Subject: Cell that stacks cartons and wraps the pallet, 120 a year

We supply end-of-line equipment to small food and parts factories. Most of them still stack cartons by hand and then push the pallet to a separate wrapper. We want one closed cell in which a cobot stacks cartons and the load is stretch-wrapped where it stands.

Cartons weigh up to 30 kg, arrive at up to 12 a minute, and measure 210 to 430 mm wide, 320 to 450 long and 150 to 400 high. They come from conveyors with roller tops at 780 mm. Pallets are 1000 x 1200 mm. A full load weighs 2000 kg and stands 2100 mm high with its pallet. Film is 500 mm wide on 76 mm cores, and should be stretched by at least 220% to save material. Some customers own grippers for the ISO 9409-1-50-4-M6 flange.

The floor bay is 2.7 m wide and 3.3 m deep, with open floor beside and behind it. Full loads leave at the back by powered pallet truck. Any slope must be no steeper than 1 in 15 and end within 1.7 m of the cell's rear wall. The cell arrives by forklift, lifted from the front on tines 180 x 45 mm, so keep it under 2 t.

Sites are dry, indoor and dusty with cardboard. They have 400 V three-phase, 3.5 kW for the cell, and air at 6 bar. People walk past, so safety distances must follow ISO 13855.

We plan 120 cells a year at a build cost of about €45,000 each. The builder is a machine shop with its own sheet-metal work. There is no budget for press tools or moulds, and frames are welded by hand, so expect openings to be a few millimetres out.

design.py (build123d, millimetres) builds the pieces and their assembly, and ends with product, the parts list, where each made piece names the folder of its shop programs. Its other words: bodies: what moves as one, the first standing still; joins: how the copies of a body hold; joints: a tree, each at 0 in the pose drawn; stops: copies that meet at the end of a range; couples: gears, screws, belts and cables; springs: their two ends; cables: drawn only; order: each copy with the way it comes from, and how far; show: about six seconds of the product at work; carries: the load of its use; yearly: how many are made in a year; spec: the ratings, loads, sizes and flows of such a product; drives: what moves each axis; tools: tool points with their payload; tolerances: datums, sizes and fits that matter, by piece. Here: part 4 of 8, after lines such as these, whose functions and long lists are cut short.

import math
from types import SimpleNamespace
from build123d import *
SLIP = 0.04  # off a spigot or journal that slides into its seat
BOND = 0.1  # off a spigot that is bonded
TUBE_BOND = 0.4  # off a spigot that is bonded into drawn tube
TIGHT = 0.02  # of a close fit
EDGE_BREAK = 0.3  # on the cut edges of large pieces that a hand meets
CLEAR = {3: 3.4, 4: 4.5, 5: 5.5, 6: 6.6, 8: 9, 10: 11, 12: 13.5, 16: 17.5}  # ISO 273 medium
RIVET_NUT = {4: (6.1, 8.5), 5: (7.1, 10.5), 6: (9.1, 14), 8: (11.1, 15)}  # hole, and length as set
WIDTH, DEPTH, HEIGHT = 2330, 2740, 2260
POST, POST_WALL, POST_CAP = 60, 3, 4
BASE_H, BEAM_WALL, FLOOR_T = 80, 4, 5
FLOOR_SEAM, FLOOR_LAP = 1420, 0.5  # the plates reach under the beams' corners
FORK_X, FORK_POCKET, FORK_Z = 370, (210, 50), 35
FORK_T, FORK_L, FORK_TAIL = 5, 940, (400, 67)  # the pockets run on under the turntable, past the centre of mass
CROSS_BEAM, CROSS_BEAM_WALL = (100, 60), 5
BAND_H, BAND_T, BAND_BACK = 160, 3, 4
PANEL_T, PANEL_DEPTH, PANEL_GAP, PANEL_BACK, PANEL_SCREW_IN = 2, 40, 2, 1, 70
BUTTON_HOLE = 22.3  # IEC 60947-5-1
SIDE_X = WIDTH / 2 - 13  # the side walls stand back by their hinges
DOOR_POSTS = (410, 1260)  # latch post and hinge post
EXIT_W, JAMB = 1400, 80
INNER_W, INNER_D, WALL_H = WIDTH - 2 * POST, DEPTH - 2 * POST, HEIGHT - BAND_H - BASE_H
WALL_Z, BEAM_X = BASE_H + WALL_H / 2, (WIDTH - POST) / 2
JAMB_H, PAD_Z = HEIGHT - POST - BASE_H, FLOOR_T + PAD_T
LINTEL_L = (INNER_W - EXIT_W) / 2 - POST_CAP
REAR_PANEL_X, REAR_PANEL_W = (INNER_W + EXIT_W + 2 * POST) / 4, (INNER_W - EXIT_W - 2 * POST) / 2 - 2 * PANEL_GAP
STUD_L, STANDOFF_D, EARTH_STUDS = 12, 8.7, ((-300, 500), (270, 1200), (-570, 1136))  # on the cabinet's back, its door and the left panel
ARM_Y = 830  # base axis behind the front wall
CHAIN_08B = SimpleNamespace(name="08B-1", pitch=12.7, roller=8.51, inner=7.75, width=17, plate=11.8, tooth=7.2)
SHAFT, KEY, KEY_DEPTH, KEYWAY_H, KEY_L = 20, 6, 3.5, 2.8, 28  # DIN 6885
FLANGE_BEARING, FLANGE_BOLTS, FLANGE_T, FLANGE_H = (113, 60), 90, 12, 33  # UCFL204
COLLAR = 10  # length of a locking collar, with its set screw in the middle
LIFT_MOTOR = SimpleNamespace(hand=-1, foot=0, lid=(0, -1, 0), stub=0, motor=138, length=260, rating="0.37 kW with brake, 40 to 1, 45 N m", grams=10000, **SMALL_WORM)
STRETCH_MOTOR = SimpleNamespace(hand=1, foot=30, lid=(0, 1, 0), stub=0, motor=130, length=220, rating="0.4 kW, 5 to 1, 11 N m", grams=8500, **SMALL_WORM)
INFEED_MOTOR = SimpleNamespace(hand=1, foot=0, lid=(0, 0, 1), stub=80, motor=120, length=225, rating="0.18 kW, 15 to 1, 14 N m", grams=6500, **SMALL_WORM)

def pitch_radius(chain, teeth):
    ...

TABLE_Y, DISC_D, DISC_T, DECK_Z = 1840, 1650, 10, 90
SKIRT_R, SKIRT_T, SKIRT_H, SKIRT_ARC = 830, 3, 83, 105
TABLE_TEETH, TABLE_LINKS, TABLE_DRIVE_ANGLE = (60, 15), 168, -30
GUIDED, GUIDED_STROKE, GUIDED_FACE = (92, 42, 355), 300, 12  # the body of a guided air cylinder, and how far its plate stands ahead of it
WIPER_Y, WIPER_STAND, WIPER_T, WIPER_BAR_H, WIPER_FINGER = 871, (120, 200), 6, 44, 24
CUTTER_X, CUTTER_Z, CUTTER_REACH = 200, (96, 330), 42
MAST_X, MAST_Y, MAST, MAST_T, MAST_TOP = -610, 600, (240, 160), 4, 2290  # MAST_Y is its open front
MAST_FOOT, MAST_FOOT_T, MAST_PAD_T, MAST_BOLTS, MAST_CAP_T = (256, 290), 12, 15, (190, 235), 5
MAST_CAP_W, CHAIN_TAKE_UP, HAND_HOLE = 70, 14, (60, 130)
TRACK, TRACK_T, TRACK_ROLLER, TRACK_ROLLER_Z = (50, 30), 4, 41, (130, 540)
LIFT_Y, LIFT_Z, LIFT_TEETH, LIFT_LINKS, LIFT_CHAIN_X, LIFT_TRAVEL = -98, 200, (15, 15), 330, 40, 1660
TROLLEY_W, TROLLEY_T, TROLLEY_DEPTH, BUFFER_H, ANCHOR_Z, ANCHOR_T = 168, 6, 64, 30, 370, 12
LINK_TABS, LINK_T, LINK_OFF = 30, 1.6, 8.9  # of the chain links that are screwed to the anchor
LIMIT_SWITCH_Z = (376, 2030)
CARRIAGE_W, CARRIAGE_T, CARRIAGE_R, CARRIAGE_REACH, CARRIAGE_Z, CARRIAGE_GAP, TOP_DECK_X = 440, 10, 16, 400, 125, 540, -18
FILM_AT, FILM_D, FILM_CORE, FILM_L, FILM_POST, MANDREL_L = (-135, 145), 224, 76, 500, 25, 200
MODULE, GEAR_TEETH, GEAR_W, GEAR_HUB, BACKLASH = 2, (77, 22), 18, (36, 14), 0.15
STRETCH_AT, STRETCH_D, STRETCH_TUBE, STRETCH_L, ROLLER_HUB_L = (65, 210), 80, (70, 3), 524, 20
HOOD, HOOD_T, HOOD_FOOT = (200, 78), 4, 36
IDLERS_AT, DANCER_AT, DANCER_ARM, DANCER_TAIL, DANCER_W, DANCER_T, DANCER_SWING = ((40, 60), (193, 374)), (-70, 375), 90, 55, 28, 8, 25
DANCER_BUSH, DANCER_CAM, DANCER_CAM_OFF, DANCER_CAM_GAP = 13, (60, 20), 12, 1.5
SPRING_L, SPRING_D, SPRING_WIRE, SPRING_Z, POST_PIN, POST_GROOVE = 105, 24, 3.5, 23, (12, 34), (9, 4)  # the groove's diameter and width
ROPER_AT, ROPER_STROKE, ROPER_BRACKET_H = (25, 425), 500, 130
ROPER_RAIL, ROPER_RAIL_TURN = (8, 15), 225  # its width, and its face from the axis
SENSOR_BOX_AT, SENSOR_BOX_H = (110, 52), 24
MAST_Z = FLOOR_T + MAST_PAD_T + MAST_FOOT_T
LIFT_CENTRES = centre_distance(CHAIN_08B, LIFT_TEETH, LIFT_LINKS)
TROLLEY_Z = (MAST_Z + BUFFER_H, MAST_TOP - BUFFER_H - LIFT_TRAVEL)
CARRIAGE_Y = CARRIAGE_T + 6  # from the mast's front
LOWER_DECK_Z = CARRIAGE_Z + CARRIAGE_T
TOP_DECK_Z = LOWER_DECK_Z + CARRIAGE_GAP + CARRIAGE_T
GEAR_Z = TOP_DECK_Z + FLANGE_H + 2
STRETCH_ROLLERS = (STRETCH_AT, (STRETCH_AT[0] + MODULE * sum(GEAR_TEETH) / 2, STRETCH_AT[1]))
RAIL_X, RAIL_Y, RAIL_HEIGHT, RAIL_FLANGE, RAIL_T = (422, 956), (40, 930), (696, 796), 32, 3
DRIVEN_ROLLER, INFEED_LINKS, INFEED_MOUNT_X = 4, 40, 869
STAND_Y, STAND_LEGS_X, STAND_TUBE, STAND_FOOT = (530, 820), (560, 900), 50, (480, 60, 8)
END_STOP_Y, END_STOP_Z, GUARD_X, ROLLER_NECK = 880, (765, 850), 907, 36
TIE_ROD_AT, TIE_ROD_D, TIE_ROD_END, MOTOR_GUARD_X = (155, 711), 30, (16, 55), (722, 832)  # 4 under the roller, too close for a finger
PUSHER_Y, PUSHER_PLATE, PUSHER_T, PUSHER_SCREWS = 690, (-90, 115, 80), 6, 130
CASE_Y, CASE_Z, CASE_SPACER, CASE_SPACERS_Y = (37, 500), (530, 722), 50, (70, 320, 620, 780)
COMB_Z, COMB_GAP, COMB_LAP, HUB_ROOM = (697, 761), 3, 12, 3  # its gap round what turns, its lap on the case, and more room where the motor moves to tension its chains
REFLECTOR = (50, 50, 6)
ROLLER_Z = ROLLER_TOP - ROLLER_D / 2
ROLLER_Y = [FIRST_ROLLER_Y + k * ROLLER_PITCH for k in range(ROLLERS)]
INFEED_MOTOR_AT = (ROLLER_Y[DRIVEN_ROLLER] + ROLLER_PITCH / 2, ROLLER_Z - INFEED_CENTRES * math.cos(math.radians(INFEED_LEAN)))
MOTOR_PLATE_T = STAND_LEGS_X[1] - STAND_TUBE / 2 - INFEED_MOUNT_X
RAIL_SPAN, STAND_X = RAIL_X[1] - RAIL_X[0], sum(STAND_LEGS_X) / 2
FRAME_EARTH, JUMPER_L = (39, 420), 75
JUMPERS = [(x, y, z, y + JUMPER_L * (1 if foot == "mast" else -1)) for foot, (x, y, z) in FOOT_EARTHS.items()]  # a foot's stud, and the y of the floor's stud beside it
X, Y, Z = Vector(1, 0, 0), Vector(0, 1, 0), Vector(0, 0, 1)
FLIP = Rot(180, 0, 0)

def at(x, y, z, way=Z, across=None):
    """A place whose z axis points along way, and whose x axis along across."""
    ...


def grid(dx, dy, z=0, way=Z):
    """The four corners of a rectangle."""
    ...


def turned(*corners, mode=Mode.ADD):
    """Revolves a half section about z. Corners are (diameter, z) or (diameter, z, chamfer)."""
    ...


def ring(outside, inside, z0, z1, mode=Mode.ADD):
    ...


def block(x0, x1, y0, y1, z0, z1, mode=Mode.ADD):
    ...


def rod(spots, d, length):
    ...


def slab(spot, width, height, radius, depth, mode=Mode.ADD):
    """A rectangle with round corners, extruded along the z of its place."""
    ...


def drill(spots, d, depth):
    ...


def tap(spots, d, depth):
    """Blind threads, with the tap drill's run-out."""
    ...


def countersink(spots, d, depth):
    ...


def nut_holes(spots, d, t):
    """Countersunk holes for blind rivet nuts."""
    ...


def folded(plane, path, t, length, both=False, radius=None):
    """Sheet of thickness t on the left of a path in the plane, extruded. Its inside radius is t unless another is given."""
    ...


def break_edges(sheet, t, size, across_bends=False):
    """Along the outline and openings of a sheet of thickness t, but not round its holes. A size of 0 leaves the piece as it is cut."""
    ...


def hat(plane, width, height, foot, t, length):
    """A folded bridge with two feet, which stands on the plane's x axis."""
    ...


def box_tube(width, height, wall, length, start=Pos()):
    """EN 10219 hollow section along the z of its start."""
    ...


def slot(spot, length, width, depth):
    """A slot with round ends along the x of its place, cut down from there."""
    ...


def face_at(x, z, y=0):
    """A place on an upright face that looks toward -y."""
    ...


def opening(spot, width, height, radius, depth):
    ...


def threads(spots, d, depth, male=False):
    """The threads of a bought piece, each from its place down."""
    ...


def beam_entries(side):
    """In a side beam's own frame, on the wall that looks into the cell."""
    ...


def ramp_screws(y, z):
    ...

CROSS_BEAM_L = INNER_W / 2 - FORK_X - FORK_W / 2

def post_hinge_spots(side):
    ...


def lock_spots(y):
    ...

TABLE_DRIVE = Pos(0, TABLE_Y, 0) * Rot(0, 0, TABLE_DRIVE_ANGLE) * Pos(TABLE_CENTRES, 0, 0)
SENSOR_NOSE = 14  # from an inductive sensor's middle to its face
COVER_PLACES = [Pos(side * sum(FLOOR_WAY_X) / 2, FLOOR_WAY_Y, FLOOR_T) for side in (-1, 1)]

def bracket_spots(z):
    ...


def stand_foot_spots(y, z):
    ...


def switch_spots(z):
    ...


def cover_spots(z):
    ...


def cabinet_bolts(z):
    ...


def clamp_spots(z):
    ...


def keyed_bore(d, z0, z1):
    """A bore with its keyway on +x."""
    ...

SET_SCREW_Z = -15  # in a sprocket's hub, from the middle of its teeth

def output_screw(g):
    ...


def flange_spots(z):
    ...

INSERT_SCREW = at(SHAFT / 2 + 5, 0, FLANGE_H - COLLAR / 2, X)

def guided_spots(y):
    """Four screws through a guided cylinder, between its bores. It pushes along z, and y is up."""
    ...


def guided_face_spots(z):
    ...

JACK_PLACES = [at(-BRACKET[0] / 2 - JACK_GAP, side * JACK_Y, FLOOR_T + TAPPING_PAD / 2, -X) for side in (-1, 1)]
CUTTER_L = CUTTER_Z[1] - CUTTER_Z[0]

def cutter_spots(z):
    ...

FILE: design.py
def make_film_cutter():
    half = CUTTER_L / 2
    with BuildPart() as cutter:
        slab(Pos(), 38, 24, 3, 6)
        block(-6, 6, -half, half, 0, CUTTER_REACH)
        block(-6, 6, 5 - half, half - 5, 12, CUTTER_REACH, Mode.SUBTRACT)
        rod([at(0, -half, CUTTER_REACH - 3, Y)], 1, CUTTER_L)
        drill(cutter_spots(6), CLEAR[4], 6)
    return cutter.part


# ---------------------------------------------------------------- Mast. Its frame stands on the floor, under the middle of its open front.
def mast_bolts(z):
    return [Pos(0, -MAST[1] / 2, 0) * spot for spot in grid(*MAST_BOLTS, z)]


TRACK_Y = -TRACK[0] / 2 - 6


def buffer_spots(z, way=Z):
    """In line with the trolley's two sides."""
    return [at(side * (TROLLEY_W - TROLLEY_T) / 2, TRACK_Y, z, way) for side in (-1, 1)]


def make_mast_pad():
    with BuildPart() as pad:
        slab(at(0, -MAST[1] / 2, 0), MAST_FOOT[0] - 16, MAST_FOOT[1] + 16, 10, MAST_PAD_T)
        drill(mast_bolts(MAST_PAD_T), 12, MAST_PAD_T)
        drill(buffer_spots(MAST_PAD_T), 18, MAST_PAD_T)
    return pad.part


def make_mast_foot():
    with BuildPart() as foot:
        slab(at(0, -MAST[1] / 2, 0), *MAST_FOOT, 10, MAST_FOOT_T)
        drill(mast_bolts(MAST_FOOT_T), CLEAR[12], MAST_FOOT_T)
        drill(buffer_spots(MAST_FOOT_T), 8, MAST_FOOT_T)
    return foot.part


def mast_cap_spots(out):
    """Through both side walls, above the tracks."""
    return [at(side * (MAST[0] / 2 + out), -MAST_CAP_W / 2 + y, MAST_TOP - 28, side * X) for side in (-1, 1) for y in (-17, 17)]


def make_mast_cap():
    half, top = MAST[0] / 2 + MAST_CAP_T, MAST_TOP + MAST_CAP_T
    with BuildPart() as cap:
        folded(Plane.XZ, [(half, top - 50), (half, top), (-half, top), (-half, top - 50)], MAST_CAP_T, MAST_CAP_W)
        drill(mast_cap_spots(MAST_CAP_T) + buffer_spots(top), CLEAR[8], MAST_CAP_T)
    return cap.part


def mast_side(side, z):
    """On the outside of a side wall, on the line of the lift's shafts; x runs up the wall."""
    return at(side * MAST[0] / 2, LIFT_Y, z, side * X, Z)


def limit_switch_place(z):
    return at(0, MAST_T - MAST[1], z, Y, Z)


MAST_CLAMP, CARRIAGE_CLAMP = at(MAST[0] / 2, -110, 1620, X), face_at(165, 580, CARRIAGE_Y)


def make_mast(edge=EDGE_BREAK):
    half, depth = MAST[0] / 2, MAST[1]
    with BuildPart() as mast:
        folded(Plane.XY.offset(MAST_Z), [(-half, 0), (-half, -depth), (half, -depth), (half, 0)], MAST_T, MAST_TOP - MAST_CAP_T - MAST_Z)
        drill(mast_cap_spots(0), CLEAR[8], MAST_T)
        drill([mast_side(side, LIFT_Z) for side in (-1, 1)], 35, MAST_T)
        drill([mast_side(-1, LIFT_Z + k * FLANGE_BOLTS / 2) for k in (-1, 1)], CLEAR[10], MAST_T)
        nut_holes([mast_side(1, LIFT_Z) * spot for spot in grid(LIFT_MOTOR.bolts, LIFT_MOTOR.bolts)], LIFT_MOTOR.bolt, MAST_T)
        for side in (-1, 1):  # the top bearings slide, to tension the chains
            for k, width in ((-1, CLEAR[10]), (0, 35), (1, CLEAR[10])):
                slot(mast_side(side, LIFT_Z + LIFT_CENTRES + k * FLANGE_BOLTS / 2), width + CHAIN_TAKE_UP, width, MAST_T)
            opening(face_at(side * (LIFT_CHAIN_X + 15), ANCHOR_Z, -depth), *HAND_HOLE, 12, MAST_T)  # to close the chains
        for z in LIMIT_SWITCH_Z:
            drill([limit_switch_place(z) * spot for spot in switch_spots(0)], 4, MAST_T)
            drill([limit_switch_place(z + 60)], BUTTON_HOLE, MAST_T)
        drill([MAST_CLAMP * spot for spot in clamp_spots(0)], 4, MAST_T)
        break_edges(mast, MAST_T, edge, across_bends=True)
    return mast.part


TRACK_L = MAST_TOP - MAST_Z - 60


def make_mast_track():
    """A channel with its back on y = 0."""
    half, leg = TRACK[0] / 2, TRACK[1]
    with BuildPart() as track:
        block(-half, half, 0, leg, 0, TRACK_L)
        block(TRACK_T - half, half - TRACK_T, TRACK_T, leg, 0, TRACK_L, Mode.SUBTRACT)
    return track.part


def make_buffer():
    with BuildPart() as buffer:
        turned((0, -20), (8, -20, 0.8), (8, 0), (30, 0), (26, BUFFER_H, 2), (0, BUFFER_H))
    return buffer.part


def track_roller_spots():
    return [at(side * TROLLEY_W / 2, TRACK_Y, z, side * X) for side in (-1, 1) for z in TRACK_ROLLER_Z]


def make_track_roller():
    """A combined roller on a stud: it runs on the track's flanges, and its end bears on the web. Ring and stud are one piece"""
    reach = MAST[0] / 2 - MAST_T - TRACK_T - TROLLEY_W / 2 - 0.5
    with BuildPart() as roller:
        turned((0, -22), (12, -22, 1), (12, 0), (22, 0), (22, 4), (TRACK_ROLLER, 4, 1), (TRACK_ROLLER, reach - 2, 2), (20, reach - 2), (20, reach), (0, reach))
    return roller.part


def make_trolley():
    half = TROLLEY_W / 2
    with BuildPart() as trolley:
        path = [(half, CARRIAGE_Y - TROLLEY_DEPTH), (half, CARRIAGE_Y), (-half, CARRIAGE_Y), (-half, CARRIAGE_Y - TROLLEY_DEPTH)]
        folded(Plane.XY.offset(TROLLEY_Z[0]), path, TROLLEY_T, TROLLEY_Z[1] - TROLLEY_Z[0])
        drill(track_roller_spots(), 12.2, TROLLEY_T)
    return trolley.part


LIFT_STRAND = LIFT_Y + pitch_radius(CHAIN_08B, LIFT_TEETH[0])
LINK_PLACES = [face_at(x, ANCHOR_T / 2, LIFT_STRAND + LINK_OFF) for x in (-LIFT_CHAIN_X, LIFT_CHAIN_X)]


def link_spots(z):
    return [at(side * LINK_TABS / 2, 0, z) for side in (-1, 1)]

def make_chain_anchor():
    """Carries a link of each lift chain, and the limit switches see its nose."""
    with BuildPart() as anchor:
        block(-LIFT_CHAIN_X - 22, LIFT_CHAIN_X + 22, LIFT_STRAND + LINK_OFF, CARRIAGE_Y - TROLLEY_T, 0, ANCHOR_T)
        block(-14, 14, LIFT_STRAND - 8, LIFT_STRAND + LINK_OFF, 0, ANCHOR_T)
        tap([place * spot for place in LINK_PLACES for spot in link_spots(0)], 4, 9)
    return anchor.part


def make_anchor_link():
    inside = CHAIN_08B.width / 2 + 0.2
    with BuildPart() as link:
        block(-LINK_TABS / 2 - 5, LINK_TABS / 2 + 5, -ANCHOR_T, ANCHOR_T, 0, LINK_T)
        for side in (-1, 1):
            block(side * inside, side * (inside + LINK_T), -ANCHOR_T, ANCHOR_T, 0, LINK_OFF + CHAIN_08B.plate / 2)
        drill(link_spots(LINK_T), CLEAR[4], LINK_T)
    return link.part


# ---------------------------------------------------------------- Film carriage, in the mast's frame
# The film runs from the roll round the first idler, in an S between the slow and the fast roller, round the second idler,
# under the roper and round the dancer to the load. Its pull of 30 to 85 N swings the dancer against the spring.
DANCER_PLACE = Pos(*DANCER_AT, 0)
DANCER_STOPS = [DANCER_PLACE * Rot(0, 0, -turn) * Pos(side * (DANCER_W + POST_PIN[0]) / 2, -28, 0) for side, turn in ((1, 0), (-1, DANCER_SWING))]
SPRING_ANCHOR = DANCER_PLACE * Pos(SPRING_L + POST_PIN[0], -DANCER_TAIL, 0)
DANCER_SENSOR = DANCER_PLACE * Pos(-DANCER_CAM[0] / 2 - DANCER_CAM_GAP - SENSOR_NOSE, DANCER_CAM_OFF - 0.5, 0)
PHOTOCELL_PLACE = Pos(140, 374, 0) * Rot(0, 0, -28)


def deck_holes(z):
    for x, y in STRETCH_ROLLERS:
        drill([at(x, y, z)], 35, CARRIAGE_T)
        drill([Pos(x, y, 0) * spot for spot in flange_spots(z)], 10, CARRIAGE_T)
    drill([at(x, y, z) for x, y in IDLERS_AT], CLEAR[8], CARRIAGE_T)
    drill([at(*DANCER_AT, z)], 8, CARRIAGE_T)


def deck_screw_spots(y):
    return [face_at(x, TOP_DECK_Z - 52, y) for x in (10, 90, 195)]


def make_carriage_frame():
    with BuildPart() as frame:
        folded(Plane.YZ, [(CARRIAGE_Y, TOP_DECK_Z - CARRIAGE_T - CARRIAGE_R - 2), (CARRIAGE_Y, CARRIAGE_Z), (CARRIAGE_REACH, CARRIAGE_Z)], CARRIAGE_T, CARRIAGE_W, True, CARRIAGE_R)
        deck_holes(LOWER_DECK_Z)
        drill([at(*FILM_AT, LOWER_DECK_Z)], CLEAR[12], CARRIAGE_T)
        drill([place * Pos(0, 0, LOWER_DECK_Z) for place in DANCER_STOPS + [SPRING_ANCHOR]], 8, CARRIAGE_T)
        drill([DANCER_SENSOR * spot for spot in switch_spots(LOWER_DECK_Z)] + [CARRIAGE_CLAMP * spot for spot in clamp_spots(0)], 4, CARRIAGE_T)
        drill(deck_screw_spots(CARRIAGE_Y), 8, CARRIAGE_T)
    return frame.part


HOOD_X, HOOD_L = (TOP_DECK_X + CARRIAGE_W / 2) / 2, CARRIAGE_W / 2 - TOP_DECK_X
HOOD_PLACE = Pos(HOOD_X, STRETCH_AT[1], TOP_DECK_Z)


def hood_spots(z):
    return grid(HOOD_L - 50, HOOD[0] + HOOD_FOOT + 8, z)


def roper_spots(z):
    return [at(ROPER_AT[0] + side * 18, CARRIAGE_REACH - 32, z) for side in (-1, 1)]


def make_top_deck():
    back = CARRIAGE_Y - CARRIAGE_T
    with BuildPart() as deck:
        folded(Plane.YZ.offset(HOOD_X), [(CARRIAGE_REACH, TOP_DECK_Z), (back, TOP_DECK_Z), (back, TOP_DECK_Z - 75)], CARRIAGE_T, HOOD_L, True, CARRIAGE_R)
        block(DANCER_AT[0] - 25, TOP_DECK_X, DANCER_AT[1] - 45, CARRIAGE_REACH, TOP_DECK_Z - CARRIAGE_T, TOP_DECK_Z)  # past the film roll, to the dancer
        deck_holes(TOP_DECK_Z)
        drill(deck_screw_spots(back), CLEAR[8], CARRIAGE_T)
        drill([HOOD_PLACE * spot for spot in hood_spots(0)] + roper_spots(TOP_DECK_Z), 6, CARRIAGE_T)
        drill([place * spot for place in (PHOTOCELL_PLACE, Pos(*SENSOR_BOX_AT, 0)) for spot in switch_spots(TOP_DECK_Z)], 4, CARRIAGE_T)
    return deck.part


def make_gear_hood():
    shaft = Pos(STRETCH_ROLLERS[1][0] - HOOD_X, 0, 0)
    with BuildPart() as hood:
        hat(Plane.YZ, *HOOD, HOOD_FOOT, HOOD_T, HOOD_L)
        drill(hood_spots(HOOD_T), CLEAR[6], HOOD_T)
        drill([shaft * Pos(0, 0, HOOD[1])], 42, HOOD_T)
        nut_holes([shaft * spot for spot in grid(STRETCH_MOTOR.bolts, STRETCH_MOTOR.bolts, HOOD[1])], STRETCH_MOTOR.bolt, HOOD_T)
    return hood.part


def make_roper_bracket():
    web = CARRIAGE_REACH + 4
    with BuildPart() as bracket:
        path = [(CARRIAGE_REACH - 48, 0), (web, 0), (web, ROPER_BRACKET_H - HOOD_T), (ROPER_AT[1] + 28, ROPER_BRACKET_H - HOOD_T)]
        folded(Plane.YZ.offset(ROPER_AT[0]), path, HOOD_T, 60, both=True)
        drill(roper_spots(HOOD_T), CLEAR[6], HOOD_T)
        drill([at(*ROPER_AT, ROPER_BRACKET_H)], BUTTON_HOLE, HOOD_T)
    return bracket.part


def make_gear(teeth):
    """A spur gear of 20 degrees with a hub and a keyway; a tooth stands on +x."""
    pitch, pressure = MODULE * teeth / 2, math.radians(20)
    base, root, tip = pitch * math.cos(pressure), pitch - 1.25 * MODULE, pitch + MODULE

    def flank(radius, side):
        angle = math.acos(min(base / radius, 1))
        half = (math.pi * MODULE / 2 - BACKLASH) / (2 * pitch) + math.tan(pressure) - pressure - math.tan(angle) + angle
        return radius * math.cos(half), side * radius * math.sin(half)

    radii = [root - 0.5] + [max(base, root) + (tip - max(base, root)) * k / 5 for k in range(6)]
    with BuildPart() as gear:
        with BuildSketch():
            Circle(root)
            with PolarLocations(0, teeth):
                Polygon(*[flank(r, -1) for r in radii], *[flank(r, 1) for r in reversed(radii)], align=None)
        extrude(amount=GEAR_W)
        ring(GEAR_HUB[0], 0, GEAR_W, GEAR_W + GEAR_HUB[1])
        keyed_bore(SHAFT, 0, GEAR_W + GEAR_HUB[1])
        drill([at(-GEAR_HUB[0] / 2, 0, GEAR_W + GEAR_HUB[1] / 2, -X)], 6, GEAR_HUB[0] / 2 - 8)
    return gear.part


STRETCH_SHAFT_Z = CARRIAGE_Z - FLANGE_H
SLOW_SHAFT = (GEAR_Z + GEAR_W + GEAR_HUB[1] + 2 - STRETCH_SHAFT_Z, (GEAR_Z + 16 - STRETCH_SHAFT_Z,))
STRETCH_DRIVE_Z = TOP_DECK_Z + HOOD[1] + STRETCH_MOTOR.foot - STRETCH_SHAFT_Z  # along the shaft
FAST_SHAFT = (STRETCH_DRIVE_Z + STRETCH_MOTOR.width + COLLAR, (SLOW_SHAFT[1][0], STRETCH_DRIVE_Z + STRETCH_MOTOR.width / 2))
LIFT_SHAFT_X = -MAST[0] / 2 - FLANGE_H
LIFT_SHAFT = (MAST[0] / 2 + LIFT_MOTOR.width + COLLAR - LIFT_SHAFT_X, [x - LIFT_SHAFT_X for x in (-LIFT_CHAIN_X - 9, LIFT_CHAIN_X - 9, (MAST[0] + LIFT_MOTOR.width) / 2)])


def make_roller_hub():
    """Shrunk on its shaft at 200 C."""
    seat = STRETCH_TUBE[0] - 2 * STRETCH_TUBE[1] - TUBE_BOND
    with BuildPart() as hub:
        turned((SHAFT - 4 * TIGHT, 0, 0.5), (STRETCH_TUBE[0], 0, 0.5), (STRETCH_TUBE[0], 3), (seat, 3), (seat, ROLLER_HUB_L, 1), (SHAFT - 4 * TIGHT, ROLLER_HUB_L, 0.5))
    return hub.part


def make_roller_tube():
    with BuildPart() as tube:
        ring(STRETCH_TUBE[0], STRETCH_TUBE[0] - 2 * STRETCH_TUBE[1], 0, STRETCH_L - 6)
    return tube.part


def make_roller_sleeve():
    with BuildPart() as sleeve:
        ring(STRETCH_D, STRETCH_TUBE[0] + BOND, 0, STRETCH_L - 6)
    return sleeve.part


def dancer_cam_spots(z):
    return [at(0, y, z) for y in (22, 34)]


def make_dancer_cam():
    """Off centre on the pivot: over the swing its gap to the sensor grows evenly from 1.5 to 6.6."""
    d, height = DANCER_CAM
    with BuildPart() as cam:
        rod([at(0, DANCER_CAM_OFF, 0)], d, height)
        drill([at(0, 0, height)], 20, height)
        drill(dancer_cam_spots(height), CLEAR[5], height)
    return cam.part


def make_dancer_arm():
    with BuildPart() as arm:
        with BuildSketch():
            with Locations((0, (DANCER_ARM - DANCER_TAIL) / 2)):
                SlotCenterToCenter(DANCER_ARM + DANCER_TAIL, DANCER_W, rotation=90)
        extrude(amount=DANCER_T)
        drill([at(0, 0, DANCER_T)], DANCER_BUSH, DANCER_T)
        drill([at(0, DANCER_ARM, DANCER_T)], CLEAR[8], DANCER_T)
        drill([at(0, -DANCER_TAIL, DANCER_T)], 8, DANCER_T)
        drill(dancer_cam_spots(DANCER_T), 5, DANCER_T)
    return arm.part


def make_dancer_bush():
    with BuildPart() as bush:
        turned((10.05, -2), (18, -2), (18, 0), (DANCER_BUSH + TIGHT, 0), (DANCER_BUSH + TIGHT, DANCER_T), (10.05, DANCER_T))
    return bush.part


def make_dancer_spring():
    with BuildPart() as spring:
        ring(SPRING_D, SPRING_D - 2 * SPRING_WIRE, 0, SPRING_L)
    return spring.part


def make_film_post():
    with BuildPart() as post:
        turned((0, 0), (60, 0, 0.5), (60, 5, 0.5), (FILM_POST - 0.2, 5), (FILM_POST - 0.2, MANDREL_L + 15, 2), (0, MANDREL_L + 15))
        tap([at(0, 0, 0, -Z)], 12, 24)
    return post.part


def make_film_mandrel():
    with BuildPart() as mandrel:
        turned((FILM_POST, 0, 1), (100, 0, 1), (100, 10, 1), (FILM_CORE - 0.5, 10), (FILM_CORE - 0.5, MANDREL_L, 6), (FILM_POST, MANDREL_L, 1))
    return mandrel.part


def make_film_roll():
    with BuildPart() as roll:
        turned((FILM_CORE, 0), (FILM_D, 0, 3), (FILM_D, FILM_L, 3), (FILM_CORE, FILM_L))
    return roll.part


def make_roper_cylinder():
    with BuildPart() as cylinder:
        turned((10.1, -20), (22, -20), (22, 0), (32, 0), (32, 22), (27, 22), (27, ROPER_STROKE + 45), (32, ROPER_STROKE + 45), (32, ROPER_STROKE + 65, 2), (0, ROPER_STROKE + 65),
               (0, ROPER_STROKE + 35), (25, ROPER_STROKE + 35), (25, 20), (10.1, 20))
        with Locations(Rot(0, 0, ROPER_RAIL_TURN)):  # the rail that carries its end switches
            block(12.8, ROPER_RAIL[1], -ROPER_RAIL[0] / 2, ROPER_RAIL[0] / 2, 22, ROPER_STROKE + 45)
    return cylinder.part


ROPER_SWITCHES = [Rot(0, 0, ROPER_RAIL_TURN) * at(ROPER_RAIL[1], 0, z, X, Y) for z in (36, ROPER_STROKE + 27)]


def make_roper_rod():
    with BuildPart() as piston_rod:
        turned((0, -50), (10, -50, 1), (10, ROPER_STROKE + 20), (24.9, ROPER_STROKE + 20), (24.9, ROPER_STROKE + 35), (0, ROPER_STROKE + 35))
    return piston_rod.part


ROPER_AXLE = -102


def make_roper_fork():
    with BuildPart() as fork:
        block(-17, 17, -10, 10, ROPER_AXLE - 10, -34)
        block(-13, 13, -10, 10, ROPER_AXLE - 10, ROPER_AXLE + 32, Mode.SUBTRACT)
        rod([at(-17, 0, ROPER_AXLE, X)], 8, 34)
        drill([at(0, 0, -34)], 10, 18)
    return fork.part


def make_roper_wheel():
    with BuildPart() as wheel:
        turned((8.1, -12.7), (56, -12.7), (56, -10), (30, -2), (30, 2), (56, 10), (56, 12.7), (8.1, 12.7))
    return wheel.part


# ---------------------------------------------------------------- Infeed conveyor, in the cell's frame
def rail_places(side, points):
    """On the outside of a side rail's web."""
    return [at(RAIL_X[side > 0] + side * RAIL_T, y, z, side * X) for y, z in points]


def rail_foot_spots(side, z):
    return [at(RAIL_X[side > 0] + side * 20, y, z) for y in STAND_Y]


END_STOP_SCREWS = [(END_STOP_Y + y, RAIL_HEIGHT[1] - 18) for y in (20, 38)]
GUARD_SCREW_Y, CARTON_SENSOR_Y = (120, 450, 760), 830


def guard_spots(z):
    return [at(RAIL_X[1] + 20, y, z) for y in GUARD_SCREW_Y]


def spacer_spots(x, way):
    """The first two carry the chain case as well as the comb."""
    return [at(x, y, TIE_ROD_AT[1], way) for y in CASE_SPACERS_Y]


def shelf_spots(z):
    return [at(RAIL_X[0] - 20, PUSHER_Y + side * PUSHER_SCREWS / 2, z) for side in (-1, 1)]


def motor_guard_spots(y):
    return [face_at(x, TIE_ROD_AT[1], y) for x in (MOTOR_GUARD_X[0] + 15, MOTOR_GUARD_X[1] - 15)]


TIE_ROD_PLACE, TIE_ROD_FRONT = at(RAIL_X[0], *TIE_ROD_AT, X), TIE_ROD_AT[0] - TIE_ROD_D / 2
PUSHER_PLACE = at(RAIL_X[0] - 2 - PUSHER_T - GUIDED_FACE, PUSHER_Y, RAIL_HEIGHT[1] + PUSHER_T + GUIDED[1] / 2, X)
COMB_X = RAIL_X[1] - CASE_SPACER - PANEL_T
CASE_X, CASE_OUTER, HUB_SLOT = COMB_X - PANEL_T, RAIL_X[1] + RAIL_FLANGE, SHAFT + 20 + 2 * COMB_GAP
CARTON_SENSOR = Pos(RAIL_X[1] + 20, CARTON_SENSOR_Y, RAIL_HEIGHT[1] + PANEL_T) * Rot(0, 0, 90)
REFLECTOR_PLACE = Pos(RAIL_X[0] - 20, CARTON_SENSOR_Y, RAIL_HEIGHT[1]) * Rot(0, 0, -90)


def make_conveyor_rail(side, edge=EDGE_BREAK):
    web, (low, high) = RAIL_X[side > 0], RAIL_HEIGHT
    with BuildPart() as rail:
        path = [(web + side * RAIL_FLANGE, high), (web, high), (web, low), (web + side * RAIL_FLANGE, low)]
        folded(Plane.XZ.offset(-RAIL_Y[1]), path[::side], RAIL_T, RAIL_Y[1] - RAIL_Y[0])
        drill(rail_places(side, [(y, ROLLER_Z) for y in ROLLER_Y] + [TIE_ROD_AT]), CLEAR[8], RAIL_T)
        drill(rail_places(side, END_STOP_SCREWS), CLEAR[6], RAIL_T)
        drill(rail_foot_spots(side, low + RAIL_T), CLEAR[8], RAIL_T)
        if side > 0:
            nut_holes(guard_spots(high), 5, RAIL_T)
            nut_holes([CARTON_SENSOR * spot for spot in switch_spots(-PANEL_T)], 4, RAIL_T)
            drill(spacer_spots(web + RAIL_T, X), CLEAR[6], RAIL_T)
        else:
            nut_holes(shelf_spots(high), 6, RAIL_T)
            nut_holes([REFLECTOR_PLACE * spot for spot in switch_spots(0)], 4, RAIL_T)
        break_edges(rail, RAIL_T, edge, across_bends=True)
    return rail.part


def make_chain_guard(edge=EDGE_BREAK):
    t, top, outer, front = PANEL_T, RAIL_HEIGHT[1] + PANEL_T, RAIL_X[1] + RAIL_FLANGE, CASE_Y[0] - PANEL_T - 1
    with BuildPart() as guard:
        folded(Plane.XZ.offset(-END_STOP_Y + 4), [(outer, top), (GUARD_X, top), (GUARD_X, ROLLER_Z)], t, END_STOP_Y - 4 - front - 2 * t)
        drill([at(GUARD_X, y, ROLLER_Z, -X) for y in ROLLER_Y], ROLLER_NECK + 2 * COMB_GAP, t)
        folded(Plane.YZ.offset(GUARD_X + 2 * t), [(front + 40, top), (front, top), (front, ROLLER_Z - 8)], t, outer - GUARD_X - 2 * t)
        chamfer(guard.edges().filter_by(Axis.Y).group_by(Axis.Z)[0].sort_by(Axis.X)[-1], 24, 44, reference=guard.faces().filter_by(Axis.X).sort_by(Axis.X)[-1])
        drill(guard_spots(top), CLEAR[5], t)
        drill([CARTON_SENSOR * spot for spot in switch_spots(0)], CLEAR[4], t)
        break_edges(guard, t, edge, across_bends=True)
    return guard.part


def notch(x, y, z, edge, width):
    """In a wall that looks along -x: open at the height of edge, and round about z."""
    slot(at(x, y, edge, -X, Z), 2 * abs(edge - z) + width, width, PANEL_T)


def make_chain_comb():
    """Comes up between the rollers and laps the guard's skirt. Behind the case it closes the chains' underside and far end; its tongue closes the case's slot"""
    t, (low, high), inner, back, (motor_y, motor_z) = PANEL_T, COMB_Z, RAIL_X[1] - 1, END_STOP_Y - 1, INFEED_MOTOR_AT
    with BuildPart() as comb:
        folded(Plane.XY.offset(low + 2 * t), [(inner, back), (COMB_X, back), (COMB_X, CASE_Y[0] + 2 * t + 1)], t, high - low - 2 * t)
        folded(Plane.XZ.offset(2 * t - back), [(COMB_X, high), (COMB_X, low), (inner, low)], t, back - 2 * t - CASE_Y[1] + t)
        block(COMB_X, COMB_X + t, motor_y - HUB_SLOT / 2 - COMB_LAP, motor_y + HUB_SLOT / 2 + COMB_LAP, motor_z - COMB_LAP, high)
        notch(COMB_X, motor_y, motor_z + HUB_ROOM, motor_z - COMB_LAP, HUB_SLOT)
        for y in ROLLER_Y:
            notch(COMB_X, y, ROLLER_Z, high, ROLLER_NECK + 2 * COMB_GAP)
        notch(COMB_X, TIE_ROD_AT[0], TIE_ROD_AT[1] + 2, high, TIE_ROD_END[0] + 6)
        drill(spacer_spots(COMB_X, -X), CLEAR[6], t)
    return comb.part


def make_chain_case():
    """With the comb and the guard it shuts the chains in on every side. It goes on from below."""
    t, (front, back), (low, high), (motor_y, motor_z) = PANEL_T, CASE_Y, CASE_Z, INFEED_MOTOR_AT
    with BuildPart() as case:
        folded(Plane.XY.offset(low + 2 * t), [(CASE_X, back - 2 * t), (CASE_X, front), (CASE_OUTER, front)], t, high - low - 2 * t)
        folded(Plane.XY.offset(low + 2 * t), [(CASE_OUTER, back), (CASE_X, back), (CASE_X, front + 2 * t)], t, RAIL_HEIGHT[0] - 1 - low - 2 * t)
        folded(Plane.XZ.offset(2 * t - back), [(CASE_X, high), (CASE_X, low), (CASE_OUTER, low)], t, back - front - 4 * t)
        block(GUARD_X + t, CASE_OUTER, front, front + t, high - t, RAIL_HEIGHT[1] - 3 * t)
        notch(CASE_X, motor_y, motor_z - HUB_ROOM, high, HUB_SLOT)
        notch(CASE_X, *TIE_ROD_AT, high, TIE_ROD_END[0] + 4)
        drill(spacer_spots(CASE_X, -X)[:2], CLEAR[6], t)
    return case.part


def make_case_side():
    """Closes the chain case under the rail"""
    t, (front, back) = PANEL_T, CASE_Y
    with BuildPart() as side:
        block(CASE_OUTER - t, CASE_OUTER, front + t, back - t, CASE_Z[0] + t, RAIL_HEIGHT[0] - 1)
    return side.part


def make_reflector():
    width, height, t = REFLECTOR
    with BuildPart() as reflector:
        slab(Pos(), width, 22, 3, 5)
        block(-width / 2 + 3, width / 2 - 3, 11 - t, 11, 0, height)
        drill(switch_spots(5), CLEAR[4], 5)
    return reflector.part


def make_case_spacer():
    with BuildPart() as spacer:
        with BuildSketch():
            RegularPolygon(5, 6, major_radius=False)
        extrude(amount=CASE_SPACER)
        drill([at(0, 0, CASE_SPACER), at(0, 0, 0, -Z)], 6, 12)
    return spacer.part


def make_end_stop():
    t, (low, high) = RAIL_T, END_STOP_Z
    with BuildPart() as stop:
        folded(Plane.XY.offset(low), [(RAIL_X[0], RAIL_Y[1]), (RAIL_X[0], END_STOP_Y), (RAIL_X[1], END_STOP_Y), (RAIL_X[1], RAIL_Y[1])], t, high - low - 2 * t)
        folded(Plane.YZ.offset(RAIL_X[0] + 2 * t), [(RAIL_Y[1], high), (END_STOP_Y, high), (END_STOP_Y, low)], t, RAIL_SPAN - 4 * t)
        for side in (-1, 1):
            drill(rail_places(side, END_STOP_SCREWS), CLEAR[6], 2 * t)
    return stop.part


def make_tie_rod():
    end, step = TIE_ROD_END[0], RAIL_SPAN - TIE_ROD_END[1]
    with BuildPart() as tie:
        turned((0, 0), (TIE_ROD_D, 0), (TIE_ROD_D, step), (end, step), (end, RAIL_SPAN), (0, RAIL_SPAN))
        tap([at(0, 0, RAIL_SPAN), at(0, 0, 0, -Z)], 8, 16)
        tap([TIE_ROD_PLACE.inverse() * spot for spot in motor_guard_spots(TIE_ROD_FRONT)], 5, 12)
    return tie.part


def make_motor_guard():
    """A ledge over the motor's fan cowl."""
    (x0, x1), z = MOTOR_GUARD_X, TIE_ROD_AT[1]
    with BuildPart() as guard:
        folded(Plane.YZ.offset(x0), [(TIE_ROD_FRONT - 35, z - 12), (TIE_ROD_FRONT, z - 12), (TIE_ROD_FRONT, z + 14)], PANEL_T, x1 - x0)
        drill(motor_guard_spots(TIE_ROD_FRONT - PANEL_T), CLEAR[5], PANEL_T)
    return guard.part


def make_pusher_shelf():
    """Carries the pusher's cylinder on the left rail"""
    front, z = PUSHER_PLACE.position.X + GUIDED_FACE - 2, RAIL_HEIGHT[1]
    with BuildPart() as shelf:
        slab(at(front - GUIDED[2] / 2 - 5, PUSHER_Y, z), GUIDED[2] + 10, GUIDED[0], 5, PUSHER_T)
        slab(at(front - 25, PUSHER_Y, z), 50, PUSHER_SCREWS + 24, 5, PUSHER_T)
        drill(shelf_spots(z + PUSHER_T), CLEAR[6], PUSHER_T)
        drill([PUSHER_PLACE * spot for spot in guided_spots(-GUIDED[1] / 2)], 5, PUSHER_T)
    return shelf.part


def make_pusher_plate():
    """Squares a carton of any width against the chain guard, in the corner at the end stop"""
    x0, x1, height = PUSHER_PLATE
    with BuildPart() as plate:
        slab(at((x0 + x1) / 2, height / 2 - GUIDED[1] / 2, 0), x1 - x0, height, 5, PUSHER_T)
        countersink(guided_face_spots(PUSHER_T), 6, PUSHER_T)
    return plate.part


BEARER_L, LEG_L = RAIL_SPAN + 2 * RAIL_FLANGE + 20, RAIL_HEIGHT[0] - STAND_TUBE - PAD_Z - STAND_FOOT[2]


def bearer_spots():
    return [at(side * (RAIL_SPAN / 2 + 20), 0, STAND_TUBE / 2) for side in (-1, 1)]


def make_stand_bearer():
    with BuildPart() as bearer:
        box_tube(STAND_TUBE, STAND_TUBE, BEAM_WALL, BEARER_L, at(-BEARER_L / 2, 0, 0, X))
        nut_holes(bearer_spots(), 8, BEAM_WALL)
    return bearer.part


def make_stand_leg():
    with BuildPart() as leg:
        box_tube(STAND_TUBE, STAND_TUBE, BEAM_WALL, LEG_L)
    return leg.part


def make_stand_foot():
    with BuildPart() as foot:
        slab(at(STAND_X, 0, 0), *STAND_FOOT[:2], 6, STAND_FOOT[2])
        drill(stand_foot_spots(0, STAND_FOOT[2]), CLEAR[8], STAND_FOOT[2])
    return foot.part


INFEED_MOUNT = at(INFEED_MOUNT_X, *INFEED_MOTOR_AT, -X, -Y)


def make_motor_plate():
    """In the gearmotor's frame; its tail is welded to the stand's leg"""
    g, t = INFEED_MOTOR, MOTOR_PLATE_T
    with BuildPart() as plate:
        block(INFEED_MOTOR_AT[0] - STAND_Y[0] - 12, g.half, -g.half, g.half, -t, 0)
        drill([Pos()], 42, t)
        for spot in grid(g.bolts, g.bolts):  # slots, to tension the chains
            slot(spot * Rot(0, 0, 90), CLEAR[g.bolt] + 10, CLEAR[g.bolt], t)
    return plate.part


# ---------------------------------------------------------------- Layout: where each copy sits, what it moves with, and how it goes in
STEEL, SHEET, ALU = "mild steel S235", "steel DC01", "aluminium 6061-T6"
DARK, YELLOW, PALE, BLACK = "#2c454e paint", "#e6d814 paint", "#a9bfc4 paint", "#15181d paint"
pieces, places, bodies = {}, {}, {"frame": []}
joins, joints, couples, drives, stops, cables, order = [], [], [], [], [], [], []


def made(name, material, finish):
    pieces[name] = {"folder": name.lower().replace(" ", "_"), "material": material, "finish": finish}
    return name


def bought(name, sold_as, material, finish, grams=None, **more):
    pieces[name] = {"bought": sold_as, "material": material, "finish": finish, **({"grams": grams} if grams else {}), **more}
    return name


def copy_of(name, spot, body="frame"):
    places.setdefault(name, []).append(spot)
    bodies.setdefault(body, []).append(f"{name}-{len(places[name])}")
    return bodies[body][-1]


def way_of(spot, way=Z):
    return tuple(round(v, 6) for v in (spot * Pos(way)).position - spot.position)


def point_of(spot, *point):
    return tuple(round(v, 3) for v in (spot * Pos(*point)).position)


def longest(most):
    """The longest stock screw that fits."""
    return max(length for length in (6, 8, 10, 12, 16, 20, 25, 30, 35, 40, 45, 50, 60, 70, 80, 90, 100, 110, 120) if length <= most)


def join(how, one, *others):
    joins.extend([one, other, how] for other in others)


class Bench:
    """A run of assembly steps. Places and ways are given in the frame of the unit that is being built."""

    def __init__(self, frame=Pos(), body="frame", steps=None):
        self.frame, self.body, self.steps = frame, body, [] if steps is None else steps

    def on(self, frame=Pos(), body=None):
        """The same run, seen from a place within the unit."""
        return Bench(self.frame * frame, body or self.body, self.steps)

    def step(self, copies, way, travel):
        self.steps.append({"put": copies, "from": way_of(self.frame, way), "travel": travel} if self.steps else {"put": copies})

    def by_way_of(self, *moves):
        """What was put last comes round a corner: these moves lead on outward from where its straight way starts."""
        step = self.steps[-1]
        step["path"] = [tuple(Vector(step.pop("from")) * step.pop("travel")), *(way_of(self.frame, Vector(move)) for move in moves)]

    def put(self, name, spot=Pos(), way=Z, travel=300, body=None):
        return self.unit([(name, spot, body)], way, travel)[0]

    def unit(self, parts, way=Z, travel=300):
        """Several copies in one step: each part is (name, place) or (name, place, body)."""
        copies = [copy_of(name, self.frame * spot, body[0] if body and body[0] else self.body) for name, spot, *body in parts]
        self.step(copies, way, travel)
        return copies

    def each(self, name, spots, travel, body=None):
        """Copies that each come down their own z axis."""
        ways = dict.fromkeys(way_of(spot) for spot in spots)
        return [copy for way in ways for copy in self.unit([(name, spot, body) for spot in spots if way_of(spot) == way], Vector(way), travel)]

    def screws(self, kind, d, length, spots, body=None, sunk=0):
        standard = {"Cap": "ISO4762", "Button": "ISO7380", "Sunk": "ISO10642", "Set": "ISO4026"}[kind]
        name = f"{kind} screw M{d}x{length}"
        pieces[name] = {"bought": f"{standard} M{d}x{length}", "finish": "blackened steel" if kind in ("Sunk", "Set") else "zinc steel"}
        return self.each(name, spots, length + sunk + 2, body)

    def dowels(self, d, length, spots, body=None):
        """Each stands on its place."""
        name = f"Dowel {d}x{length}"
        pieces[name] = {"bought": f"ISO2338 {d}x{length}", "finish": "ground steel"}
        return self.each(name, spots, length + 2, body)

    def diamond_pin(self, d, length, shank, spot, body=None, shank_d=None):
        """Stands on its place, whose x lies on the line to the pilot or dowel; it comes down the unit's z."""
        sold_as = f"diamond locating pin, hardened and ground, shank {shank_d or d} p6 x {shank:g}, head {d - SLIP:g} x {length - shank:g}"
        return self.put(bought(f"Diamond pin {d}x{length}", sold_as, "bearing steel", "ground steel"), spot, Z, length + 2, body)

    def lock_nuts(self, d, spots, grip, travel=20):
        """Behind what the screws or studs at these places pass through."""
        pieces[f"Lock nut M{d}"] = {"bought": f"ISO7040 M{d}", "finish": "zinc steel"}
        self.each(f"Lock nut M{d}", [spot * Pos(0, 0, -grip) * FLIP for spot in spots], travel)

    def rivet_nuts(self, d, spots, host):
        """Set in a thin wall once it is coated."""
        length = RIVET_NUT[d][1]
        name = bought(f"Rivet nut M{d}", f"blind rivet nut M{d} with a small countersunk head, as set", "steel", "zinc steel", threads=threads([at(0, 0, d + 0.5 - length)], d, d + 0.5))
        join("crimp", host, *self.each(name, spots, length + 2))

    def lay(self, name, spot, how="wound", body=None):
        copy = copy_of(name, self.frame * spot, body or self.body)
        self.steps.append({"put": [copy], "in_place": how})
        return copy

    def take(self, name, bench, way=Z, travel=300):
        """A group that was built aside."""
        group = {"group": name, "steps": bench.steps}
        self.step(["@" + name], way, travel)
        self.steps.insert(-1, group)

    def hinge(self, name, moves, spot=Pos(), **more):
        joints.append({"name": name, "type": "hinge", "on": self.body, "moves": moves, "at": point_of(self.frame * spot, 0, 0, 0), "axis": way_of(self.frame * spot), **more})

    def route(self, *points):
        """Points of a cable, each (x, y, z, direction)."""
        return [[self.body, point_of(self.frame, x, y, z), way_of(self.frame, way)] for x, y, z, way in points]


def cable(d, through, finish="black rubber"):
    cables.append({"d": d, "finish": finish, "through": through})


cell = Bench(steps=order)
ABOVE = HEIGHT + 200  # travel of what is lowered into the cell
SIDES = {"Left": -1, "Right": 1}


def wall(side, y, x=SIDE_X, z=WALL_Z):
    """The frame of what stands in a side wall: -y looks out."""
    return Pos(side * x, y, z) * Rot(0, 0, 90 * side)


def earthing_stud(run, host, x, y, z):
    """Welded on and masked before the coat. Its nut clamps a wire's ring terminal, which is left off"""
    spot = run.frame.inverse() * Pos(x, y, z)
    bought("Weld stud", f"weld stud M6 x {STUD_L}, ISO 13918 PT", "steel", "copper", threads=threads([at(0, 0, STUD_L)], 6, STUD_L - 1, True))
    join("weld", run.put("Weld stud", spot, Z, 20), host)
    pieces["Nut M6"] = {"bought": "ISO4032 M6", "finish": "zinc steel"}
    run.put("Nut M6", spot * Pos(0, 0, 1), Z, 20)


# Frame: MAG welded in a fixture, then powder coated
front_floor = cell.put(made("Front floor plate", STEEL, DARK))
rear_floor = cell.put(made("Rear floor plate", STEEL, DARK), Pos(), Y, 100)
front_beam = cell.put(made("Front beam", STEEL, DARK), Pos(0, POST / 2, BASE_H / 2), -Y, 100)
rear_beam = cell.put(made("Rear beam", STEEL, DARK), Pos(0, DEPTH - POST / 2, BASE_H / 2), Y, 100)
pedestal_pad = cell.put(made("Pedestal pad", STEEL, DARK), Pos(0, ARM_Y, FLOOR_T))
fork_channels = cell.each(made("Fork channel", STEEL, DARK), [Pos(side * FORK_X, POST, FLOOR_T) for side in SIDES.values()], 300)
join("weld", front_floor, rear_floor, front_beam, pedestal_pad, cell.put(made("Mast pad", STEEL, DARK), Pos(MAST_X, MAST_Y, FLOOR_T)))
for side, fork_channel in zip(SIDES.values(), fork_channels):
    tail = cell.put(made("Fork tail", STEEL, DARK), Pos(side * FORK_X, POST + FORK_L, FLOOR_T))
    join("weld", fork_channel, front_floor, front_beam, pedestal_pad, tail)
    join("weld", tail, front_floor)
join("weld", fork_channels[1], cell.put(made("Wiper stand", STEEL, DARK), Pos(FORK_X, WIPER_Y - GUIDED[2], BASE_H + WIPER_STAND[1] / 2)))
join("weld", rear_floor, rear_beam, cell.put(made("Slewing pad", STEEL, DARK), Pos(0, TABLE_Y, FLOOR_T)))
for spot in [TABLE_DRIVE * spot for spot in bracket_spots(FLOOR_T) + JACK_PLACES] + [spot for y in STAND_Y for spot in stand_foot_spots(y, FLOOR_T)]:
    join("weld", front_floor if spot.position.Y < FLOOR_SEAM else rear_floor, cell.put(made("Tapping pad", STEEL, DARK), spot))
skirts = [cell.put(made(name, STEEL, DARK), Pos(0, TABLE_Y, FLOOR_T) * Rot(0, 0, TABLE_DRIVE_ANGLE + 60 - SKIRT_ARC / 2 + 120 * k))
          for k, name in enumerate(("Table skirt", "Table skirt", "Front skirt"))]
join("weld", rear_floor, *skirts[:2])
join("weld", front_floor, skirts[2])
join("weld", cell.put(made("Bridge plate", STEEL, DARK), Pos(0, TABLE_Y, BASE_H)), rear_beam, *skirts[:2])
for x, y in [FRAME_EARTH] + [(x, floor_y) for x, _, _, floor_y in JUMPERS]:
    earthing_stud(cell, front_floor, x, y, FLOOR_T)


def door_post(side, y):
    return wall(side, y, SIDE_X - PANEL_DEPTH / 2, BASE_H)

def weld_side(hand, side):
    """The beam, posts and band of one side wall, with the exit's jamb."""
    w = SimpleNamespace(
        cross_beam=cell.put(made("Cross beam", STEEL, DARK), Pos(side * (INNER_W - CROSS_BEAM_L) / 2, POST + FORK_L - CROSS_BEAM[0] / 2, FLOOR_T + CROSS_BEAM[1] / 2)),
        beam=cell.put(made(f"{hand} side beam", STEEL, DARK), wall(1, DEPTH / 2, side * BEAM_X, BASE_H / 2), side * X, 100),
        front_post=cell.put(made("Corner post", STEEL, DARK), Pos(side * BEAM_X, POST / 2, 0), side * X, 100),
        rear_post=cell.put("Corner post", Pos(side * BEAM_X, DEPTH - POST / 2, 0) * Rot(0, 0, 180), side * X, 100),
        latch_post=cell.put(made("Latch post", STEEL, DARK), door_post(side, DOOR_POSTS[0])),
        hinge_post=cell.put(made(f"{hand} hinge post", STEEL, DARK), door_post(side, DOOR_POSTS[1])),
        band=cell.put(made(f"{hand} band", STEEL, DARK), wall(side, DEPTH / 2, WIDTH / 2 - BAND_BACK, HEIGHT - BAND_H)),
        jamb=cell.put(made("Exit jamb", STEEL, DARK), Pos(side * (EXIT_W + POST) / 2, DEPTH - JAMB / 2, BASE_H)),
        header=cell.put(made("Rear header", STEEL, DARK), Pos(side * REAR_PANEL_X, DEPTH - POST / 2, HEIGHT - (BAND_H + POST) / 2)))
    join("weld", w.beam, front_floor, rear_floor, w.front_post, w.rear_post, w.latch_post, w.hinge_post)
    join("weld", w.band, w.front_post, w.rear_post, w.latch_post, w.hinge_post)
    join("weld", w.front_post, front_beam, cell.put(made("Post cap", STEEL, DARK), Pos(side * BEAM_X, POST / 2, HEIGHT), Z, 20))
    join("weld", w.rear_post, rear_beam, w.header, cell.put("Post cap", Pos(side * BEAM_X, DEPTH - POST / 2, HEIGHT), Z, 20))
    join("weld", w.jamb, rear_beam, w.header)
    join("weld", w.cross_beam, w.beam, fork_channels[side > 0], front_floor)
    return w


walls = {side: weld_side(hand, side) for hand, side in SIDES.items()}
front_band = cell.put(made("Front band", STEEL, DARK), Pos(0, BAND_BACK, HEIGHT - BAND_H))
bought("Frame grommet", "strain relief grommet 14 for a 22 mm hole in a 4 mm wall", "rubber EPDM", "black rubber")
for (side, w), fork_channel in zip(walls.items(), fork_channels):
    join("weld", front_band, w.front_post)
    lintel = cell.on(Pos(side * (INNER_W - LINTEL_L) / 2, DEPTH - POST / 2, HEIGHT - POST / 2))
    join("weld", lintel.put(made("Rear lintel", STEEL, DARK)), w.rear_post, w.jamb, lintel.put("Post cap", at(-side * LINTEL_L / 2, 0, 0, -side * X), -side * X, 20))
    cell.on(door_post(side, DOOR_POSTS[0])).rivet_nuts(5, lock_spots(PANEL_DEPTH / 2), w.latch_post)
    cell.on(door_post(side, DOOR_POSTS[1])).rivet_nuts(4, post_hinge_spots(side), w.hinge_post)
    cell.rivet_nuts(8, [spot for spot in cabinet_bolts(BASE_H) if side * spot.position.X > 0], fork_channel)
    cell.on(wall(1, DEPTH / 2, side * BEAM_X, BASE_H / 2)).each("Frame grommet", beam_entries(side), 20)
cell.rivet_nuts(8, ramp_screws(DEPTH, BASE_H / 2), rear_beam)
for place in COVER_PLACES:
    cell.on(place).put(made("Cable cover", SHEET, DARK), Pos(), Z, ABOVE)
    cell.on(place).screws("Button", 5, 6, cover_spots(PANEL_T))

ALUMINIUM_CASE = "#9fb2b8 paint"
bought("Anchor pin", f"spring anchor and stop pin M8, {POST_PIN[0]} x {POST_PIN[1]}", "steel", "zinc steel", threads=threads([Pos()], 8, 8, True))
bought("Shoulder screw", "shoulder screw 10 x 10, M8, ISO 7379, 12.9", "steel", "blackened steel", threads=threads([Pos()], 8, 13, True))
bought("Panel nut", "panel nut M22 x 1.5", "PA6", "black plastic", threads=threads([at(0, 0, 5)], 22, 5))
bought("Key", f"parallel key DIN 6885 A {KEY} x {KEY} x {KEY_L}", "steel C45", "steel")
bought("Grommet", "strain relief grommet 14 for a 22 mm hole", "rubber EPDM", "black rubber")
bought("Cable clamp", "split clamp for two cables and two 8 mm tubes", "PP", "black plastic")


def sensor(run, name, sold_as, spot, travel=100, screw=10):
    run.on(spot).put(bought(name, sold_as, "PBT", "#d8d8d0 plastic"), Pos(), Z, travel)
    run.on(spot).screws("Cap", 4, screw, switch_spots(5))


def cable_clamp(run, spot):
    run.on(spot).put("Cable clamp", Pos(), Z, 40)
    run.on(spot).screws("Cap", 4, 8, clamp_spots(4))


def gearmotor(run, name, g, spot, output_body, turn=0, travel=120, host=None, carries=None):
    """A worm gearmotor, bolted through its case to rivet nuts in its host, or else to lock nuts. carries(bench) fits what sits on its stub shaft first."""
    if host:
        run.on(spot).rivet_nuts(g.bolt, grid(g.bolts, g.bolts), host)
    sold_as, unit = f"worm gearbox {g.frame} with three-phase motor {g.rating}", Bench(run.frame * spot, run.body)
    parts = [(bought(name, sold_as, "aluminium, steel, copper", ALUMINIUM_CASE, round(0.95 * g.grams)), Pos()),
             (bought(name + " output", sold_as, "steel C45", "steel", **({} if g.stub else {"threads": threads([output_screw(g)], 6, 8)})), Rot(0, 0, turn), output_body)]
    if carries:
        pair = unit.unit(parts)
        carries(unit)
        run.on(spot).take(name.lower(), unit, Z, travel)
    else:
        pair = run.on(spot).unit(parts, Z, travel)
    run.on(spot).screws("Cap", g.bolt, longest(g.foot + g.width + RIVET_NUT[g.bolt][1] + 2), grid(g.bolts, g.bolts, g.foot + g.width))
    if not host:
        run.on(spot).lock_nuts(g.bolt, grid(g.bolts, g.bolts), MOTOR_PLATE_T)
    if not g.stub:
        run.on(spot * Rot(0, 0, turn)).screws("Set", 6, 8, [output_screw(g)], output_body)
    return pair


def sprocket(run, name, chain, teeth, bore, spot, body, way=Z, travel=60, kind="sprocket"):
    screw = at(-bore / 2 - 10, 0, SET_SCREW_Z, -X)
    bought(name, f"{kind} {chain.name}, {teeth} teeth, bore {bore}, keyway and set screw", "steel C45", "steel", threads=threads([screw], 6, 10))
    return run.on(spot).put(name, Pos(), way, travel, body)


def set_screw(run, spot, bore, body, z=SET_SCREW_Z):
    run.on(spot).screws("Set", 6, 8, [at(-bore / 2 - 8, 0, z, -X)], body)


def chain_loop(run, name, chain, links, spot):
    return run.lay(bought(name, f"roller chain {chain.name} of {links} links, with connecting link", "steel", "grey steel"), spot)


def flange_bearing(run, spot, body, wall_t=0):
    """Screwed to a tapped plate, or bolted through a thin wall."""
    sold_as = "oval flanged bearing unit UCFL204, shaft 20, locking collar"
    run.on(spot).unit([(bought("Flange bearing", sold_as, "cast iron", "#2a4f8a paint"), Pos()),
                       (bought("Bearing insert", sold_as, "bearing steel", "ground steel", threads=threads([INSERT_SCREW], 6, 5)), Pos(), body)], Z, 200)
    run.on(spot).screws("Cap", 10, 30 if wall_t else 25, flange_spots(FLANGE_T))
    if wall_t:
        run.on(spot).lock_nuts(10, flange_spots(0), wall_t, 40)
    run.on(spot).screws("Set", 6, 5, [INSERT_SCREW], body)
